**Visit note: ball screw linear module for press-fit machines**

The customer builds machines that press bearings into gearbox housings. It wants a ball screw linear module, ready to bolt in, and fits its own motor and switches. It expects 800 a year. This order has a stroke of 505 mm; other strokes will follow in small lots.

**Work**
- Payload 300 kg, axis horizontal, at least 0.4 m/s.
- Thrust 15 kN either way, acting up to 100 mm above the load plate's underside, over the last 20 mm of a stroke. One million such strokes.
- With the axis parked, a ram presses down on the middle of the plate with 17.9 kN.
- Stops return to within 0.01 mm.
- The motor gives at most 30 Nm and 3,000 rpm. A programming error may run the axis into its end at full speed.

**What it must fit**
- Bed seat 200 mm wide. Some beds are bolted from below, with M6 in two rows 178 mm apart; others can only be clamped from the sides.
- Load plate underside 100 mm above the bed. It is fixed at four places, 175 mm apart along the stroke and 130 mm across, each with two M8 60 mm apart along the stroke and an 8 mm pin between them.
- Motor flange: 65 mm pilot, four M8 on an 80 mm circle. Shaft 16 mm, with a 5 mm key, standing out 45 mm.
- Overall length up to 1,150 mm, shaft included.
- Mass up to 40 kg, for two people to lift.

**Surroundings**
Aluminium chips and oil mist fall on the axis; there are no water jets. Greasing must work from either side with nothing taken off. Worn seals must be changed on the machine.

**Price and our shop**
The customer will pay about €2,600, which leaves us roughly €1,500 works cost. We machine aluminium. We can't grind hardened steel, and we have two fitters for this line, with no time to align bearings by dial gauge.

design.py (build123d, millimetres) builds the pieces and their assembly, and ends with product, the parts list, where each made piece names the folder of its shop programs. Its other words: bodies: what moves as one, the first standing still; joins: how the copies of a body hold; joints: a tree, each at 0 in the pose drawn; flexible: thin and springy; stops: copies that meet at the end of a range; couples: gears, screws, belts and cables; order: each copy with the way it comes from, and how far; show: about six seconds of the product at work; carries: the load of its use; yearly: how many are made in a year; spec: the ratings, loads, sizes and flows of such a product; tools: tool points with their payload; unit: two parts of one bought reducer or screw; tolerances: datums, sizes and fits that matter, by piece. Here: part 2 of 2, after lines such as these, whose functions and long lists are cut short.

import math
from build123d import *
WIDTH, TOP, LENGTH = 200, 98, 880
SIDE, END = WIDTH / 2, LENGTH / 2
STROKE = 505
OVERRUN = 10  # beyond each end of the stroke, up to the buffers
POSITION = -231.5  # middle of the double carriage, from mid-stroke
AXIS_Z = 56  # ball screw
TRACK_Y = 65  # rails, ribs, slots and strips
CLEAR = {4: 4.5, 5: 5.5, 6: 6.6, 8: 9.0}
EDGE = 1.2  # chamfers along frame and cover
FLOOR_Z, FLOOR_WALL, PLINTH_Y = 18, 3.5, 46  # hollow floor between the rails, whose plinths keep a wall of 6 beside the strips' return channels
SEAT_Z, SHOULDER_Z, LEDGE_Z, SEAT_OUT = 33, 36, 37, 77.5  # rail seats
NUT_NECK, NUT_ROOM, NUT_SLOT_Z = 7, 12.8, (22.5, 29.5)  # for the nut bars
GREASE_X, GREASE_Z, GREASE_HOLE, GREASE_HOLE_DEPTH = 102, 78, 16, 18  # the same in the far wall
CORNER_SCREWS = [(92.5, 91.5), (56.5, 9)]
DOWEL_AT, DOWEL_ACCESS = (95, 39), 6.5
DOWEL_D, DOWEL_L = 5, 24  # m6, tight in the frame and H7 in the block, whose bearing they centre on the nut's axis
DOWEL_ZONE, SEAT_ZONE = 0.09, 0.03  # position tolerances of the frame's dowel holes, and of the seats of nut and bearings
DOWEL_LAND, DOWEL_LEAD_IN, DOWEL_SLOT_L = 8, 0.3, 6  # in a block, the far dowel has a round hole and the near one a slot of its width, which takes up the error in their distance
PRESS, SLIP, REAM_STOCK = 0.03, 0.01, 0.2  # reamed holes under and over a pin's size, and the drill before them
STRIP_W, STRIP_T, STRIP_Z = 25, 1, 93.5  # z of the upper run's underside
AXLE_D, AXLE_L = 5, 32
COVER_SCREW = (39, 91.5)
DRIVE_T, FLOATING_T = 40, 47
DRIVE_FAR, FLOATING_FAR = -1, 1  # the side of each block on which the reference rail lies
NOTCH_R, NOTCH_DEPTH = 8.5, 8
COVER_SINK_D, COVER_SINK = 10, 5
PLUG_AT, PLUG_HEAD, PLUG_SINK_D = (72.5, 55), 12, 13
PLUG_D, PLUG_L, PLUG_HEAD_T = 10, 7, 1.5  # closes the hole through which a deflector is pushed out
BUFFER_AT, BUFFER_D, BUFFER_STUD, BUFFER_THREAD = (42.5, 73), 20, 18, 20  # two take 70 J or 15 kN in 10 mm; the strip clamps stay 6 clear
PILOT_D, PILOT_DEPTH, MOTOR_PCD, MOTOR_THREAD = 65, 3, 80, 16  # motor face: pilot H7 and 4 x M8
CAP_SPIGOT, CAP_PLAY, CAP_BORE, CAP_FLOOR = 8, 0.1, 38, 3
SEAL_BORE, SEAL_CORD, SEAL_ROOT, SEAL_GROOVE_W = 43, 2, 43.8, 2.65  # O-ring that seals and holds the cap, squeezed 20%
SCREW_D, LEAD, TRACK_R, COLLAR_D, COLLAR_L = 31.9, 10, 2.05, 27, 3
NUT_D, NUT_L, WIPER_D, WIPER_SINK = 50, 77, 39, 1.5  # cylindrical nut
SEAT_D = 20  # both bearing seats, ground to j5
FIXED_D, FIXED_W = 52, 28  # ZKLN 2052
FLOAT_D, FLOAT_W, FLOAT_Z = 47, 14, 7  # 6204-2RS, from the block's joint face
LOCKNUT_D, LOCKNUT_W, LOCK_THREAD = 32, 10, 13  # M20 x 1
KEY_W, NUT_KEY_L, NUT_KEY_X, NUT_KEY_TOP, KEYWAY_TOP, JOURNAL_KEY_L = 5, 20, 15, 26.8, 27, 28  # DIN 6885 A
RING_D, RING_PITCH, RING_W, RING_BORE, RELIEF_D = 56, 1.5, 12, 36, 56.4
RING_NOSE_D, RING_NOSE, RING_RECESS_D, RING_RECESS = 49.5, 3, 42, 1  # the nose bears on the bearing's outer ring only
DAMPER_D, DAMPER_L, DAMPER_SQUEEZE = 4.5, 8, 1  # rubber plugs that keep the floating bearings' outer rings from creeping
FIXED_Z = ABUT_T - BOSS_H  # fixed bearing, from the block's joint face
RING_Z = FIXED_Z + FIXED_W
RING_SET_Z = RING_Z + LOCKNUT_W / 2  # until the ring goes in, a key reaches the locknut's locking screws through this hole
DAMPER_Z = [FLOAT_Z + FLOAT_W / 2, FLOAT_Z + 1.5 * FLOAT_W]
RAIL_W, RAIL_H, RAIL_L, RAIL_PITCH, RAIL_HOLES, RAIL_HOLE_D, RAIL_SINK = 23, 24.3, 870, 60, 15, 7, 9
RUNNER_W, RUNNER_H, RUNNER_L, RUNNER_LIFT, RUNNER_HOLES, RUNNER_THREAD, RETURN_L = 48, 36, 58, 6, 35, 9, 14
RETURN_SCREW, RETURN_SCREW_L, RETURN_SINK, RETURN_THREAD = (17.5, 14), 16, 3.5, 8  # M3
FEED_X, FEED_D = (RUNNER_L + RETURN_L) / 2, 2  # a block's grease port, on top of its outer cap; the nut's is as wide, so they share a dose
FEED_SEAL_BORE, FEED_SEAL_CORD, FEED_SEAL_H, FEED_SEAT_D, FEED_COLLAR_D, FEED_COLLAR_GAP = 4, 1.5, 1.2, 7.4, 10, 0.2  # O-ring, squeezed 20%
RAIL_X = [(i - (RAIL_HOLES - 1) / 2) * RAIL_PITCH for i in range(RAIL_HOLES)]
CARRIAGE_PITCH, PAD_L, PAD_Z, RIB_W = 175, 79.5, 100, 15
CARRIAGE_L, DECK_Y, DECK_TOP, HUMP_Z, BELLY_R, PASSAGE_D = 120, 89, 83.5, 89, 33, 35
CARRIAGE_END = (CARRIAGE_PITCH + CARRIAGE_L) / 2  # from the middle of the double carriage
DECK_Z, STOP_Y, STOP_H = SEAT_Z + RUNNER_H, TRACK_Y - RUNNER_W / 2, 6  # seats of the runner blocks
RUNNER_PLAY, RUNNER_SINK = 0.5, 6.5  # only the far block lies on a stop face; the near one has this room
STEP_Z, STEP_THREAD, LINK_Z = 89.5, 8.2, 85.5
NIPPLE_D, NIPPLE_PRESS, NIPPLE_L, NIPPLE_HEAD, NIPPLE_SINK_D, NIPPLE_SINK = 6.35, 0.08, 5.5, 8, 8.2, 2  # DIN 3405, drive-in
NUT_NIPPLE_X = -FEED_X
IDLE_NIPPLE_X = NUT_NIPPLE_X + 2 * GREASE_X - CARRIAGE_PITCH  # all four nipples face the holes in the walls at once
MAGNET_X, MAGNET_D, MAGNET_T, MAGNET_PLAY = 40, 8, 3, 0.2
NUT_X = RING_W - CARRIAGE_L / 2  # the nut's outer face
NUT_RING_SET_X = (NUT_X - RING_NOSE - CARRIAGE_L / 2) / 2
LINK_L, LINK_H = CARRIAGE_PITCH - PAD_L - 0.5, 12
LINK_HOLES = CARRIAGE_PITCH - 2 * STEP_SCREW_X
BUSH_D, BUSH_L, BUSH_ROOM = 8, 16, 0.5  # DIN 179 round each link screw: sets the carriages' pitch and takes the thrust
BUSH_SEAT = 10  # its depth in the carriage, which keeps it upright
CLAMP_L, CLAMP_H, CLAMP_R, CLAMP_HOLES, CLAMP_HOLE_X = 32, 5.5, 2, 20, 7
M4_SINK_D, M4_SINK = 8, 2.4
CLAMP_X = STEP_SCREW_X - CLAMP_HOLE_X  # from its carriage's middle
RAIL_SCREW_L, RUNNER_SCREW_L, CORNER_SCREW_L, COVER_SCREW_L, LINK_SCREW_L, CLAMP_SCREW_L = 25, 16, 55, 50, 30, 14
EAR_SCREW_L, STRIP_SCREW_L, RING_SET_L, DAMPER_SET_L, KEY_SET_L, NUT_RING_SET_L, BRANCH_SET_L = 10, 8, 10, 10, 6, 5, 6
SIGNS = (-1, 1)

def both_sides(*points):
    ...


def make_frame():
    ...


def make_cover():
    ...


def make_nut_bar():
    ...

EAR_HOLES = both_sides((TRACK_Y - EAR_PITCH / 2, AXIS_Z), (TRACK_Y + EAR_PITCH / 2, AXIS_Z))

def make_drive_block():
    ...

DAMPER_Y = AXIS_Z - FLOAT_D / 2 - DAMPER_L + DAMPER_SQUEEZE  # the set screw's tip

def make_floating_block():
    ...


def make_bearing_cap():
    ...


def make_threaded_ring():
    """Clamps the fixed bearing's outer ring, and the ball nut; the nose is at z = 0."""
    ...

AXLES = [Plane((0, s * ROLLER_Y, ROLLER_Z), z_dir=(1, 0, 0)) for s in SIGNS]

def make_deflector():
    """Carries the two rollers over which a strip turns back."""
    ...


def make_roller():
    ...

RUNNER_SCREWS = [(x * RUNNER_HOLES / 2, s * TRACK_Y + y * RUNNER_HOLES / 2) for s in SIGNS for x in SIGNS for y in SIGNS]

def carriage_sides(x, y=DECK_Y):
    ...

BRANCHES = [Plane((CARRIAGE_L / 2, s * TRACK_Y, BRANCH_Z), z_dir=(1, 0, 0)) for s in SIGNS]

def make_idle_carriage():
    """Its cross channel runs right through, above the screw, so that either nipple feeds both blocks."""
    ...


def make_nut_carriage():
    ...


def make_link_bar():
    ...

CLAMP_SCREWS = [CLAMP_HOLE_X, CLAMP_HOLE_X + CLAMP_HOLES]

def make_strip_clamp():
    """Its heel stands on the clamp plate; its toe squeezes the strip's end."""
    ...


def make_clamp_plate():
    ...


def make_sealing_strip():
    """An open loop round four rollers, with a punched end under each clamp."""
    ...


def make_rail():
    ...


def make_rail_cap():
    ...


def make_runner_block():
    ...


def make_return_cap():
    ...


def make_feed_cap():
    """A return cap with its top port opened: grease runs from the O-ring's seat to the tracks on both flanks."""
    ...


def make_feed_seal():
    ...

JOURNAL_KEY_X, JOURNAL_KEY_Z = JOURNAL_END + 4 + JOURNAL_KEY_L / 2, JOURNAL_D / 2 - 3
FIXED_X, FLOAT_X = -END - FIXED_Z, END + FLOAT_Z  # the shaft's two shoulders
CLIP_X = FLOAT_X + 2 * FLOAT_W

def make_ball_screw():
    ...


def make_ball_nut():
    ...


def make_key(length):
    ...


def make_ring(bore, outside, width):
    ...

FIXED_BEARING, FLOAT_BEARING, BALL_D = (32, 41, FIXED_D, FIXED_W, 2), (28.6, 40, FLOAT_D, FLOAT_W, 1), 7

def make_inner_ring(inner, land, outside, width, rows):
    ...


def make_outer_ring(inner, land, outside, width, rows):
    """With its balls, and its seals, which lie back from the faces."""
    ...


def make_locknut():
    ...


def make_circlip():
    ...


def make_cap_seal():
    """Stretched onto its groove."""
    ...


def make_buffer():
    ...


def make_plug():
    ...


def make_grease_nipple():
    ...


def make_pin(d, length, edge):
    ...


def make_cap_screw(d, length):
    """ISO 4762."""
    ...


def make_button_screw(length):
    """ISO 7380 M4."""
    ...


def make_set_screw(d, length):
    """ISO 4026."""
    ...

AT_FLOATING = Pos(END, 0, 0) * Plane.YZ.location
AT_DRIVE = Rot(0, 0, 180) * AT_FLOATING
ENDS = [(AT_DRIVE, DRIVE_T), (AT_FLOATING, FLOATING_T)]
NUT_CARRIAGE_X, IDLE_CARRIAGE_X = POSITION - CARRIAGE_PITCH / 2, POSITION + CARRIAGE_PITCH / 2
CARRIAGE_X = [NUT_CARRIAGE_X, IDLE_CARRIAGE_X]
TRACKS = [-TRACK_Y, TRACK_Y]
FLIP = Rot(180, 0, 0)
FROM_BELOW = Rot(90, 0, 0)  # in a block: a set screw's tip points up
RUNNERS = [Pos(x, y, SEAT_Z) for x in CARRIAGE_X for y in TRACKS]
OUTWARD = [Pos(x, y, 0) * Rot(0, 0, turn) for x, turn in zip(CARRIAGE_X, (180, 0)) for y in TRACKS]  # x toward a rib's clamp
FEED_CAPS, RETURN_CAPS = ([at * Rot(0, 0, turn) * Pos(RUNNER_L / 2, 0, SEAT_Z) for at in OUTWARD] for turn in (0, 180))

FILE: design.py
CLAMPS = [at * Pos(CLAMP_X, 0, 0) for at in OUTWARD]
LINK_ENDS = [Pos(POSITION + s * LINK_HOLES / 2, y, LINK_Z) for s in SIGNS for y in TRACKS]
DEFLECTORS = [at * Pos(x, AXIS_Z, 0) for at, _ in ENDS for x in TRACKS]
ROLLERS = [at * axle.location for at in DEFLECTORS for axle in AXLES]
CLAMP_SEAT_Z = STRIP_Z + CLAMP_H - M4_SINK

if __name__ == "__main__":
    rail, rail_cap, nut_bar, runner_block, return_cap = make_rail(), make_rail_cap(), make_nut_bar(), make_runner_block(), make_return_cap()
    rail_screw, runner_screw = make_cap_screw(6, RAIL_SCREW_L), make_cap_screw(6, RUNNER_SCREW_L)
    corner_screw, cover_screw = make_cap_screw(8, CORNER_SCREW_L), make_cap_screw(5, COVER_SCREW_L)
    link_screw, clamp_screw, ear_screw, strip_screw = map(make_button_screw, (LINK_SCREW_L, CLAMP_SCREW_L, EAR_SCREW_L, STRIP_SCREW_L))
    roller, axle, bush = make_roller(), make_pin(AXLE_D, AXLE_L, 0.5), make_ring(CLEAR[4], BUSH_D, BUSH_L)
    feed_cap, feed_seal, branch_screw = make_feed_cap(), make_feed_seal(), make_set_screw(6, BRANCH_SET_L)
    deflector, buffer, plug, dowel, threaded_ring = make_deflector(), make_buffer(), make_plug(), make_pin(DOWEL_D, DOWEL_L, 0.5), make_threaded_ring()
    link_bar, strip_clamp, clamp_plate, sealing_strip = make_link_bar(), make_strip_clamp(), make_clamp_plate(), make_sealing_strip()
    nipple, magnet = make_grease_nipple(), make_pin(MAGNET_D, MAGNET_T, 0.2)
    damper, damper_screw = make_pin(DAMPER_D, DAMPER_L, 0.3), make_set_screw(6, DAMPER_SET_L)
    floating_inner, floating_outer, return_screw = make_inner_ring(*FLOAT_BEARING), make_outer_ring(*FLOAT_BEARING), make_cap_screw(3, RETURN_SCREW_L)

    assembly = Compound(children=[
        Location() * make_frame(),  # Frame-1
        Location() * make_cover(),  # Cover-1
        *[Pos(0, y, 0) * sealing_strip for y in TRACKS],  # Sealing strip
        *[Pos(0, y, SEAT_Z) * rail for y in TRACKS],  # Rail
        *[Pos(0, y, NUT_SLOT_Z[1]) * nut_bar for y in TRACKS],  # Nut bar
        *[Pos(x, y, SEAT_Z + RAIL_H - RAIL_SINK) * rail_screw for y in TRACKS for x in RAIL_X],  # Rail screw
        *[Pos(x, y, SEAT_Z + RAIL_H) * rail_cap for y in TRACKS for x in RAIL_X],  # Rail cap

        AT_DRIVE * make_drive_block(),  # Drive block-1
        AT_FLOATING * make_floating_block(),  # Floating block-1
        *[at * Pos(x, y, -DOWEL_L / 2) * dowel for at, _ in ENDS for x, y in both_sides(DOWEL_AT)],  # Dowel
        *[at * Pos(x, y, t - NOTCH_DEPTH) * corner_screw for at, t in ENDS for x, y in both_sides(*CORNER_SCREWS)],  # Corner screw
        *[at * Pos(x, y, t - COVER_SINK) * cover_screw for at, t in ENDS for x, y in both_sides(COVER_SCREW)],  # Cover screw
        *[at * Pos(x, y, t - PLUG_HEAD_T) * plug for at, t in ENDS for x, y in both_sides(PLUG_AT)],  # Plug
        *[at * deflector for at in DEFLECTORS],  # Deflector
        *[at * roller for at in ROLLERS],  # Roller
        *[at * Pos(0, 0, -AXLE_L / 2) * axle for at in ROLLERS],  # Roller axle
        *[at * Pos(x, y, 0) * FLIP * ear_screw for at, _ in ENDS for x, y in EAR_HOLES],  # Deflector screw
        *[at * Pos(x, y, 0) * FLIP * buffer for at, _ in ENDS for x, y in both_sides(BUFFER_AT)],  # Buffer

        Pos(0, 0, AXIS_Z) * make_ball_screw(),  # Ball screw-1
        Pos(JOURNAL_KEY_X, 0, AXIS_Z + JOURNAL_KEY_Z) * make_key(JOURNAL_KEY_L),  # Journal key-1
        AT_DRIVE * Pos(0, AXIS_Z, FIXED_Z) * make_inner_ring(*FIXED_BEARING),  # Fixed bearing inner ring-1
        AT_DRIVE * Pos(0, AXIS_Z, FIXED_Z) * make_outer_ring(*FIXED_BEARING),  # Fixed bearing outer ring-1
        AT_DRIVE * Pos(0, AXIS_Z, RING_Z) * make_locknut(),  # Locknut-1
        AT_DRIVE * Pos(0, AXIS_Z, RING_Z) * threaded_ring,  # Threaded ring-1
        AT_DRIVE * Pos(0, AXIS_Z - RING_D / 2 - RING_SET_L, RING_SET_Z) * FROM_BELOW * make_set_screw(5, RING_SET_L),  # Ring set screw-1
        *[AT_FLOATING * Pos(0, AXIS_Z, z - FLOAT_W / 2) * floating_inner for z in DAMPER_Z],  # Floating bearing inner ring
        *[AT_FLOATING * Pos(0, AXIS_Z, z - FLOAT_W / 2) * floating_outer for z in DAMPER_Z],  # Floating bearing outer ring
        AT_FLOATING * Pos(0, AXIS_Z, CLIP_X - END) * make_circlip(),  # Circlip-1
        *[AT_FLOATING * Pos(0, AXIS_Z - FLOAT_D / 2, z) * FROM_BELOW * damper for z in DAMPER_Z],  # Rubber plug
        *[AT_FLOATING * Pos(0, DAMPER_Y - DAMPER_SET_L, z) * FROM_BELOW * damper_screw for z in DAMPER_Z],  # Plug set screw
        AT_FLOATING * Pos(0, AXIS_Z, FLOATING_T) * make_bearing_cap(),  # Bearing cap-1
        AT_FLOATING * Pos(0, AXIS_Z, FLOATING_T - CAP_SPIGOT / 2) * make_cap_seal(),  # Cap seal-1

        Pos(NUT_CARRIAGE_X, 0, 0) * make_nut_carriage(),  # Nut carriage-1
        Pos(IDLE_CARRIAGE_X, 0, 0) * make_idle_carriage(),  # Idle carriage-1
        *[at * runner_block for at in RUNNERS],  # Runner block
        *[at * return_cap for at in RETURN_CAPS],  # Return cap
        *[at * feed_cap for at in FEED_CAPS],  # Feed cap
        *[at * Pos(FEED_X, 0, DECK_Z - FEED_SEAL_H / 2) * feed_seal for at in OUTWARD],  # Feed seal
        *[at * Pos(RETURN_L - RETURN_SINK, y, z) * Rot(0, 90, 0) * return_screw for caps in zip(RETURN_CAPS, FEED_CAPS) for at in caps for y, z in both_sides(RETURN_SCREW)],  # Return screw
        *[Pos(c + x, y, DECK_TOP - RUNNER_SINK) * runner_screw for c in CARRIAGE_X for x, y in RUNNER_SCREWS],  # Runner screw
        *[side.location * nipple for c, x in zip(CARRIAGE_X, (NUT_NIPPLE_X, IDLE_NIPPLE_X)) for side in carriage_sides(c + x, DECK_Y - NIPPLE_SINK)],  # Grease nipple
        *[Pos(IDLE_CARRIAGE_X, 0, 0) * mouth.location * branch_screw for mouth in BRANCHES],  # Channel screw
        *[side.location * magnet for side in carriage_sides(NUT_CARRIAGE_X + MAGNET_X, DECK_Y - MAGNET_T - MAGNET_PLAY)],  # Magnet
        Pos(NUT_CARRIAGE_X, 0, AXIS_Z) * make_ball_nut(),  # Ball nut-1
        Pos(NUT_CARRIAGE_X + NUT_KEY_X, 0, AXIS_Z + NUT_KEY_TOP - KEY_W) * make_key(NUT_KEY_L),  # Nut key-1
        Pos(NUT_CARRIAGE_X + NUT_KEY_X, 0, AXIS_Z + NUT_KEY_TOP + KEY_SET_L) * make_set_screw(4, KEY_SET_L),  # Key screw-1
        Pos(NUT_CARRIAGE_X + NUT_X, 0, AXIS_Z) * Rot(0, -90, 0) * threaded_ring,  # Threaded ring-2
        Pos(NUT_CARRIAGE_X + NUT_RING_SET_X, 0, AXIS_Z + RING_D / 2 + NUT_RING_SET_L) * make_set_screw(4, NUT_RING_SET_L),  # Nut ring screw-1
        *[Pos(POSITION, y, LINK_Z) * link_bar for y in TRACKS],  # Link bar
        *[at * Pos(0, 0, -BUSH_SEAT) * bush for at in LINK_ENDS],  # Link bush
        *[at * Pos(0, 0, LINK_H - M4_SINK) * link_screw for at in LINK_ENDS],  # Link screw
        *[at * Pos(0, 0, STEP_Z) * clamp_plate for at in CLAMPS],  # Clamp plate
        *[at * Pos(0, 0, STRIP_Z) * strip_clamp for at in CLAMPS],  # Strip clamp
        *[at * Pos(CLAMP_SCREWS[0], 0, CLAMP_SEAT_Z) * clamp_screw for at in CLAMPS],  # Clamp screw
        *[at * Pos(CLAMP_SCREWS[1], 0, CLAMP_SEAT_Z) * strip_screw for at in CLAMPS],  # Strip screw
    ])


def copies(name, last, first=1):
    return [f"{name}-{i}" for i in range(first, last + 1)]


def put(names, way=None, travel=None, **more):
    step = {"put": [names] if isinstance(names, str) else names, **more}
    return {**step, "from": way, "travel": travel} if way else step


def thread(male, d, pitch, start, stop):
    return {"male": male, "d": d, "pitch": pitch, "from": list(start), "to": list(stop)}


def runner_group(i):
    unit = [f"Runner block-{i}", f"Return cap-{i}", f"Feed cap-{i}", *copies("Return screw", 4 * i, 4 * i - 3)]
    return {"group": f"runner {i}", "steps": [put(unit), put(f"Feed seal-{i}", ABOVE, 5)]}


def carriage_steps(name, k):
    """Carriage k with its nipples, bushes and runner blocks.

    The far block is screwed against its stop face. The near one is screwed tight while the carriage stands on a pair of setting rails,
    the same for both carriages, so that they have one gauge.
    """
    return [put(name), put(f"Grease nipple-{2 * k - 1}", NEAR, 10), put(f"Grease nipple-{2 * k}", FAR, 10), put(copies("Link bush", 2 * k, 2 * k - 1), ABOVE, 25),
            *[put(f"@runner {i}", BELOW, 40) for i in (2 * k - 1, 2 * k)], put(copies("Runner screw", 8 * k, 8 * k - 7), ABOVE, 45)]


def deflector_group(i):
    way = LEFT if i > 2 else RIGHT
    return {"group": f"deflector {i}", "steps": [put(f"Deflector-{i}"), put(copies("Roller", 2 * i, 2 * i - 1), way, 25), put(copies("Roller axle", 2 * i, 2 * i - 1), NEAR, 35)]}


def roller_couple(i, at):
    """A roller is turned by its strip, which the nearer of its two clamps draws along."""
    strip = 1 if at.Y < 0 else 2
    clamp = strip if at.X < 0 else strip + 2
    return {"follows": f"roller {i}", "drive": "travel", "between": [f"Roller-{i}", f"Strip clamp-{clamp}"], "belt": f"Sealing strip-{strip}"}


def block_steps(name, k, way):
    """End block k with its deflectors and buffers, which go in from the frame's side."""
    return [put(name), *[put(f"@deflector {i}", way, 45) for i in (2 * k - 1, 2 * k)], put(copies("Deflector screw", 4 * k, 4 * k - 3), way, 30),
            put(copies("Buffer", 2 * k, 2 * k - 1), way, 35)]


def placed_bore(at, d, zone):
    return {"at": at, "d": d, "size": "H7", "position": zone}


def block_tolerances(far, seat_d, seat_z):
    """An end block's bearing seat, from its joint face, the round dowel hole and the slot's lower flank."""
    y, z = DOWEL_AT
    return {"datums": [[0, TOP - EDGE, 0], [far * y, z, DOWEL_LAND / 2], [-far * y, z - (DOWEL_D + SLIP) / 2, DOWEL_LAND / 2]],
            "features": [placed_bore([0, AXIS_Z, seat_z], seat_d, SEAT_ZONE)]}


ABOVE, BELOW, LEFT, RIGHT, NEAR, FAR = [0, 0, 1], [0, 0, -1], [-1, 0, 0], [1, 0, 0], [0, -1, 0], [0, 1, 0]
GUIDE = "ball rail guide size 25, accuracy class P, preloaded, C 28.6 kN a block"
BALL_SCREW = "ball screw 32 x 10 R, rolled, grade 7, ends machined, with cylindrical nut without play"
ZKLN = "two-row angular contact ball bearing ZKLN 2052-2RS, 20 x 52 x 28, C 26 kN"
SILVER, BLACK = "#dfe2e2 anodised", "#26272a anodised"
RING_THREAD = (RING_D, RING_PITCH)
WORK = [s * STROKE / 2 - POSITION for s in SIGNS]
TRAVEL = [WORK[0] - OVERRUN, WORK[1] + OVERRUN]
RAIL_SCREWS = 2 * RAIL_HOLES
ON_RAILS = ["Nut carriage-1", "Idle carriage-1", *copies("Runner block", 4), *copies("Return cap", 4), *copies("Feed cap", 4), *copies("Feed seal", 4),
            *copies("Return screw", 16), *copies("Runner screw", 16), *copies("Grease nipple", 4), *copies("Channel screw", 2), *copies("Magnet", 2),
            *copies("Link bush", 4), *copies("Link bar", 2), *copies("Link screw", 4)]
COVERED = sum(x < POSITION + CARRIAGE_END + RAIL_PITCH / 2 for x in RAIL_X)  # rail holes from the drive end to just past the carriages
RUN_ASIDE = {name: [STROKE - RAIL_PITCH, 0, 0] for name in ON_RAILS}

product = {
    "name": "Ball screw linear module 200",
    "yearly": 800,
    "pieces": {
        "Frame": {"folder": "frame", "material": "aluminium 6063-T6", "finish": SILVER},
        "Cover": {"folder": "cover", "material": "aluminium 6063-T6", "finish": SILVER},
        "Drive block": {"folder": "drive_block", "material": "aluminium 6061-T6", "finish": BLACK,
                        "threads": [thread(False, *RING_THREAD, (0, AXIS_Z, DRIVE_T - PILOT_DEPTH), (0, AXIS_Z, RING_Z + RING_NOSE))]},
        "Floating block": {"folder": "floating_block", "material": "aluminium 6061-T6", "finish": BLACK},
        "Bearing cap": {"folder": "bearing_cap", "material": "aluminium 6061-T6", "finish": BLACK},
        "Nut carriage": {"folder": "nut_carriage", "material": "aluminium 6061-T6", "finish": SILVER,
                         "threads": [thread(False, *RING_THREAD, (-CARRIAGE_L / 2, 0, AXIS_Z), (NUT_X - RING_NOSE, 0, AXIS_Z))]},
        "Idle carriage": {"folder": "idle_carriage", "material": "aluminium 6061-T6", "finish": SILVER},
        "Link bar": {"folder": "link_bar", "material": "aluminium 6061-T6", "finish": SILVER},
        "Strip clamp": {"folder": "strip_clamp", "material": "aluminium 6061-T6", "finish": BLACK},
        "Clamp plate": {"folder": "clamp_plate", "material": "stainless steel 304", "finish": "stainless steel"},
        "Deflector": {"folder": "deflector", "material": "acetal (POM)", "finish": "white plastic"},
        "Roller": {"folder": "roller", "material": "acetal (POM)", "finish": "white plastic"},
        "Nut bar": {"folder": "nut_bar", "material": "steel C45", "finish": "blackened steel"},
        "Threaded ring": {"folder": "threaded_ring", "material": "steel C45", "finish": "blackened steel",
                          "threads": [thread(True, *RING_THREAD, (0, 0, RING_NOSE), (0, 0, RING_W))]},
        "Rail": {"bought": GUIDE, "material": "hardened shaft steel", "finish": "steel", "grams": 2780},
        "Runner block": {"bought": GUIDE, "material": "bearing steel 100Cr6", "finish": "steel", "grams": 460, "threads": [
            thread(False, 6, 1, (x * RUNNER_HOLES / 2, y * RUNNER_HOLES / 2, RUNNER_H), (x * RUNNER_HOLES / 2, y * RUNNER_HOLES / 2, RUNNER_H - RUNNER_THREAD))
            for x in SIGNS for y in SIGNS] + [
            thread(False, 3, 0.5, (s * RUNNER_L / 2, y, z), (s * (RUNNER_L / 2 - RETURN_THREAD), y, z)) for s in SIGNS for y, z in both_sides(RETURN_SCREW)]},
        "Return screw": {"bought": GUIDE, "material": "bolt steel 23MnB4", "finish": "blackened steel", "grams": 1.2,
                         "threads": [thread(True, 3, 0.5, (0, 0, 0), (0, 0, -RETURN_SCREW_L))]},
        "Return cap": {"bought": GUIDE, "material": "acetal (POM)", "finish": "black plastic", "grams": 18},
        "Feed cap": {"bought": GUIDE, "material": "acetal (POM)", "finish": "black plastic", "grams": 18},
        "Feed seal": {"bought": f"ORING {FEED_SEAL_BORE}x{FEED_SEAL_CORD}", "material": "rubber NBR"},
        "Rail cap": {"bought": "rail hole cap 11 for size 25", "material": "PA6", "finish": "black plastic", "grams": 0.3},
        "Ball screw": {"bought": BALL_SCREW, "material": "hardened shaft steel", "finish": "steel", "grams": 5300,
                       "threads": [thread(True, SEAT_D, 1, (FIXED_X - FIXED_W - LOCK_THREAD, 0, 0), (FIXED_X - FIXED_W + 2, 0, 0))]},
        "Ball nut": {"bought": BALL_SCREW, "material": "bearing steel 100Cr6", "finish": "steel", "grams": 680},
        "Fixed bearing inner ring": {"bought": ZKLN, "material": "bearing steel 100Cr6", "finish": "steel", "grams": 100},
        "Fixed bearing outer ring": {"bought": ZKLN, "material": "bearing steel 100Cr6", "finish": "steel", "grams": 210},
        "Floating bearing inner ring": {"bought": "BEARING 6204"},
        "Floating bearing outer ring": {"bought": "BEARING 6204"},
        "Locknut": {"bought": "precision locknut ZM 20, M20 x 1, with locking pins", "material": "steel C45", "finish": "blackened steel", "grams": 35,
                    "threads": [thread(False, SEAT_D, 1, (0, 0, 0), (0, 0, LOCKNUT_W))]},
        "Circlip": {"bought": "circlip DIN 471 20 x 1.2", "material": "spring steel", "finish": "blackened steel", "grams": 1.3, "flexible": True},
        "Journal key": {"bought": "parallel key DIN 6885 A 5 x 5 x 28", "material": "steel C45", "finish": "steel", "grams": 5.3},
        "Nut key": {"bought": "parallel key DIN 6885 A 5 x 5 x 20", "material": "steel C45", "finish": "steel", "grams": 3.7},
        "Sealing strip": {"bought": f"flat belt {STRIP_W} x {STRIP_T}, polyurethane with steel cords", "material": "TPU", "finish": "#2b2b2d rubber", "grams": 75, "flexible": True},
        "Buffer": {"bought": "polyurethane buffer 20 x 30, 95 Shore A, on a steel plate with stud M6 x 18", "material": "TPU", "finish": "black rubber", "grams": 19,
                   "threads": [thread(True, 6, 1, (0, 0, 0), (0, 0, -BUFFER_STUD))]},
        "Rubber plug": {"bought": f"round cord {DAMPER_D}, NBR, cut to {DAMPER_L}", "material": "rubber NBR", "finish": "black rubber", "grams": 0.2},
        "Plug": {"bought": "ribbed blanking plug for a 10 mm hole", "material": "LDPE", "finish": "#303134 plastic", "grams": 0.4},
        "Grease nipple": {"bought": "funnel grease nipple DIN 3405, drive-in shank 6.35", "material": "steel C45", "finish": "zinc steel", "grams": 1.5},
        "Cap seal": {"bought": f"ORING {SEAL_BORE}x{SEAL_CORD}", "material": "rubber NBR"},
        "Magnet": {"bought": f"MAGNET {MAGNET_D}x{MAGNET_T}"},
        "Dowel": {"bought": f"ISO2338 {DOWEL_D}x{DOWEL_L}"},
        "Roller axle": {"bought": f"ISO2338 {AXLE_D}x{AXLE_L}"},
        "Link bush": {"bought": "hardened bush DIN 179 A 4.5 x 16, 8 n6 outside", "material": "case-hardening steel 16MnCr5", "finish": "steel", "grams": 4.3},
        "Rail screw": {"bought": f"ISO4762 M6x{RAIL_SCREW_L}"},
        "Runner screw": {"bought": f"ISO4762 M6x{RUNNER_SCREW_L}"},
        "Corner screw": {"bought": f"ISO4762 M8x{CORNER_SCREW_L}", "finish": "zinc steel"},
        "Cover screw": {"bought": f"ISO4762 M5x{COVER_SCREW_L}", "finish": "zinc steel"},
        "Link screw": {"bought": f"ISO7380 M4x{LINK_SCREW_L}", "finish": "zinc steel"},
        "Clamp screw": {"bought": f"ISO7380 M4x{CLAMP_SCREW_L}", "finish": "zinc steel"},
        "Strip screw": {"bought": f"ISO7380 M4x{STRIP_SCREW_L}", "finish": "zinc steel"},
        "Deflector screw": {"bought": f"ISO7380 M4x{EAR_SCREW_L}"},
        "Ring set screw": {"bought": f"ISO4026 M5x{RING_SET_L}", "finish": "brass"},
        "Plug set screw": {"bought": f"ISO4026 M6x{DAMPER_SET_L}"},
        "Channel screw": {"bought": f"ISO4026 M6x{BRANCH_SET_L}"},
        "Nut ring screw": {"bought": f"ISO4026 M4x{NUT_RING_SET_L}", "finish": "brass"},
        "Key screw": {"bought": f"ISO4026 M4x{KEY_SET_L}", "finish": "brass"},
    },
    # The dowels leave nothing to set, so nut and bearings are held on one line from the reference rail's seat and shoulder.
    "tolerances": {
        "Frame": {"datums": [[0, TRACK_Y + NUT_NECK, SEAT_Z], [0, TRACK_Y - RAIL_W / 2, (SEAT_Z + SHOULDER_Z) / 2], [-END, 0, FLOOR_Z / 2]],
                  "features": [placed_bore([s * (END - DOWEL_L / 4), y, z], DOWEL_D - PRESS, DOWEL_ZONE) for s in SIGNS for y, z in both_sides(DOWEL_AT)]},
        "Drive block": block_tolerances(DRIVE_FAR, FIXED_D, FIXED_Z + FIXED_W / 2),
        "Floating block": block_tolerances(FLOATING_FAR, FLOAT_D, FLOAT_Z + FLOAT_W),
        "Nut carriage": {"datums": [[0, TRACK_Y, DECK_Z], [0, STOP_Y, DECK_Z - STOP_H / 2], [-CARRIAGE_L / 2, TRACK_Y, GREASE_Z]],
                         "features": [placed_bore([0, 0, AXIS_Z], NUT_D, SEAT_ZONE)]},
    },
    "bodies": {
        "frame": [],
        "screw": ["Ball screw-1", "Journal key-1", "Fixed bearing inner ring-1", "Locknut-1", *copies("Floating bearing inner ring", 2), "Circlip-1"],
        "carriage": [*ON_RAILS, "Ball nut-1", "Nut key-1", "Key screw-1", "Threaded ring-2", "Nut ring screw-1",
                     *copies("Clamp plate", 4), *copies("Strip clamp", 4), *copies("Clamp screw", 4), *copies("Strip screw", 4)],
        **{f"roller {i}": [f"Roller-{i}"] for i in range(1, len(ROLLERS) + 1)},
    },
    "joins": [
        *[[cap, f"Rail-{1 + i // RAIL_HOLES}", "press"] for i, cap in enumerate(copies("Rail cap", RAIL_SCREWS))],
        *[[pin, "Frame-1", "press"] for pin in copies("Dowel", 4)],
        *[[f"Plug-{i}", "Drive block-1" if i < 3 else "Floating block-1", "press"] for i in range(1, 5)],
        *[[f"Grease nipple-{i}", "Nut carriage-1" if i < 3 else "Idle carriage-1", "press"] for i in range(1, 5)],
        *[[f"Link bush-{i}", "Nut carriage-1" if i < 3 else "Idle carriage-1", "press"] for i in range(1, 5)],
        *[[pin, f"Deflector-{1 + i // 2}", "press"] for i, pin in enumerate(copies("Roller axle", len(ROLLERS)))],
        *[[magnet, "Nut carriage-1", "glue"] for magnet in copies("Magnet", 2)],
        *[[ring, "Ball screw-1", "press"] for ring in ["Fixed bearing inner ring-1", *copies("Floating bearing inner ring", 2)]],
        ["Journal key-1", "Ball screw-1", "press"],
        *[["Cap seal-1", piece, "press"] for piece in ("Bearing cap-1", "Floating block-1")],
    ],
    "joints": [
        {"name": "travel", "type": "slide", "on": "frame", "moves": "carriage", "at": [POSITION, 0, AXIS_Z], "axis": RIGHT, "range": TRAVEL},
        {"name": "screw", "type": "hinge", "on": "frame", "moves": "screw", "at": [FIXED_X, 0, AXIS_Z], "axis": RIGHT},
        *[{"name": f"roller {i}", "type": "hinge", "on": "frame", "moves": f"roller {i}", "at": [round(c, 3) for c in at.position], "axis": FAR} for i, at in enumerate(ROLLERS, 1)],
    ],
    "couples": [{"follows": "screw", "drive": "travel", "ratio": -360 / LEAD, "between": ["Ball screw-1", "Ball nut-1"], "unit": True},
                *[roller_couple(i, at.position) for i, at in enumerate(ROLLERS, 1)]],
    "stops": [{"joint": "travel", "at": TRAVEL[0], "between": ["Nut carriage-1", "Buffer-1"]},
              {"joint": "travel", "at": TRAVEL[1], "between": ["Idle carriage-1", "Buffer-3"]}],
    # All screws go in with medium thread locker: M4 at 2 Nm (0.35 on the deflectors' ears), M5 at 4, M6 at 9.6 and M8 at 23; the locknut at 18.
    "order": [
        put("Frame-1"),
        put(copies("Nut bar", 2), RIGHT, LENGTH),
        put(copies("Rail", 2), RIGHT, LENGTH),  # flush with the nut bars' ends, which lines up all holes
        put(copies("Rail screw", RAIL_SCREWS, RAIL_HOLES + 1), ABOVE, 80),  # the far rail, against its shoulder; the near one stays loose
        put(copies("Rail cap", RAIL_SCREWS, RAIL_HOLES + 1), ABOVE, 50),
        put(copies("Dowel", 2), LEFT, 20),
        put(copies("Dowel", 4, 3), RIGHT, 20),
        *[runner_group(i) for i in range(1, 5)],
        {"group": "idle carriage", "steps": [*carriage_steps("Idle carriage-1", 2), put(copies("Channel screw", 2), RIGHT, 10)]},
        put("@idle carriage", LEFT, 400),
        {"group": "nut carriage", "steps": [*carriage_steps("Nut carriage-1", 1), put("Magnet-1", NEAR, 10), put("Magnet-2", FAR, 10)]},
        put("@nut carriage", LEFT, 220),
        put(copies("Link bar", 2), ABOVE, 20),
        put(copies("Link screw", 4), ABOVE, 35),
        # The carriages are run along and align the near rail; each of its screws is tightened right beside them.
        put(copies("Rail screw", RAIL_HOLES, COVERED + 1), ABOVE, 80),
        put(copies("Rail screw", COVERED), ABOVE, 80, aside=RUN_ASIDE),
        put(copies("Rail cap", COVERED), ABOVE, 50, aside=RUN_ASIDE),
        put(copies("Rail cap", RAIL_HOLES, COVERED + 1), ABOVE, 50),
        {"group": "screw with nut", "steps": [put(["Ball screw-1", "Ball nut-1"]), put("Nut key-1", ABOVE, 10)]},
        put("@screw with nut", LEFT, 950),
        put("Threaded ring-2", LEFT, 200),  # at 200 Nm, for 22 kN
        put(["Key screw-1", "Nut ring screw-1"], ABOVE, 20),
        put(copies("Clamp plate", 4), ABOVE, 20),
        # Each strip is pushed straight through its channel while both ends of the frame are open. As a block is offered up,
        # the strip's end goes into the deflector below, comes out above, and is led into its groove.
        put(copies("Sealing strip", 2), in_place="threaded"),
        *[deflector_group(i) for i in range(1, 5)],
        {"group": "drive end", "steps": block_steps("Drive block-1", 1, RIGHT)},
        put("@drive end", LEFT, 130),
        put(copies("Corner screw", 4), LEFT, 70),
        put(["Fixed bearing inner ring-1", "Fixed bearing outer ring-1"], LEFT, 100),
        put("Locknut-1", LEFT, 70),
        put("Threaded ring-1", LEFT, 70),  # at 150 Nm, for 17 kN
        put("Ring set screw-1", BELOW, 35),
        put("Journal key-1", ABOVE, 10),
        put("Cover-1", RIGHT, LENGTH),
        put(copies("Cover screw", 2), LEFT, 65),
        {"group": "floating end", "steps": block_steps("Floating block-1", 2, LEFT)},
        put("@floating end", RIGHT, 90),
        put(copies("Corner screw", 8, 5), RIGHT, 70),
        put(copies("Cover screw", 4, 3), RIGHT, 65),
        *[put([f"Floating bearing inner ring-{i}", f"Floating bearing outer ring-{i}"], RIGHT, 50) for i in (1, 2)],
        put("Circlip-1", RIGHT, 20),
        put(copies("Rubber plug", 2), BELOW, 40),
        put(copies("Plug set screw", 2), BELOW, 35),
        {"group": "cap", "steps": [put("Bearing cap-1"), put("Cap seal-1", LEFT, 8)]},
        put("@cap", RIGHT, 15),
        put(copies("Strip clamp", 4), ABOVE, 15),
        put(copies("Strip screw", 4), ABOVE, 20),  # makes one of clamp, strip and plate
        put(copies("Clamp screw", 4), ABOVE, 25),  # with the clamp pushed toward its pad at 20 N, which draws the strip snug
        put(copies("Plug", 2), LEFT, 15),
        put(copies("Plug", 4, 3), RIGHT, 15),
    ],
    "show": [{"move": {"travel": WORK[1]}, "seconds": 2}, {"move": {"travel": -POSITION}, "seconds": 1.2},
             {"move": {"travel": WORK[0]}, "seconds": 1.8}, {"move": {"travel": 0}, "seconds": 0.6}],
    "tools": [{"on": "Nut carriage-1", "at": [POSITION, 0, PAD_Z], "payload_kg": 300}],
    "carries": [{"on": ["Nut carriage-1", "Idle carriage-1"], "newtons": 17900}],
    # A bare axis: motor, brake, encoder and switches are the machine builder's, so there are no drives, supply rails or cables.
    # The magnets in the nut carriage trip switches in the frame's upper side slot.
    "spec": {
        "size": [None, WIDTH, PAD_Z],
        "grams": 34800,
        "mates": [["Drive block-1", f"PCD {MOTOR_PCD}"]],
        "work": [{"drive": "screw", "by": "motor", "out": "travel", "travel": STROKE, "newtons": 15000, "rated": 30000}],
        "loads": [{"joint": "screw", "newton_metres": 30}],
    },
}
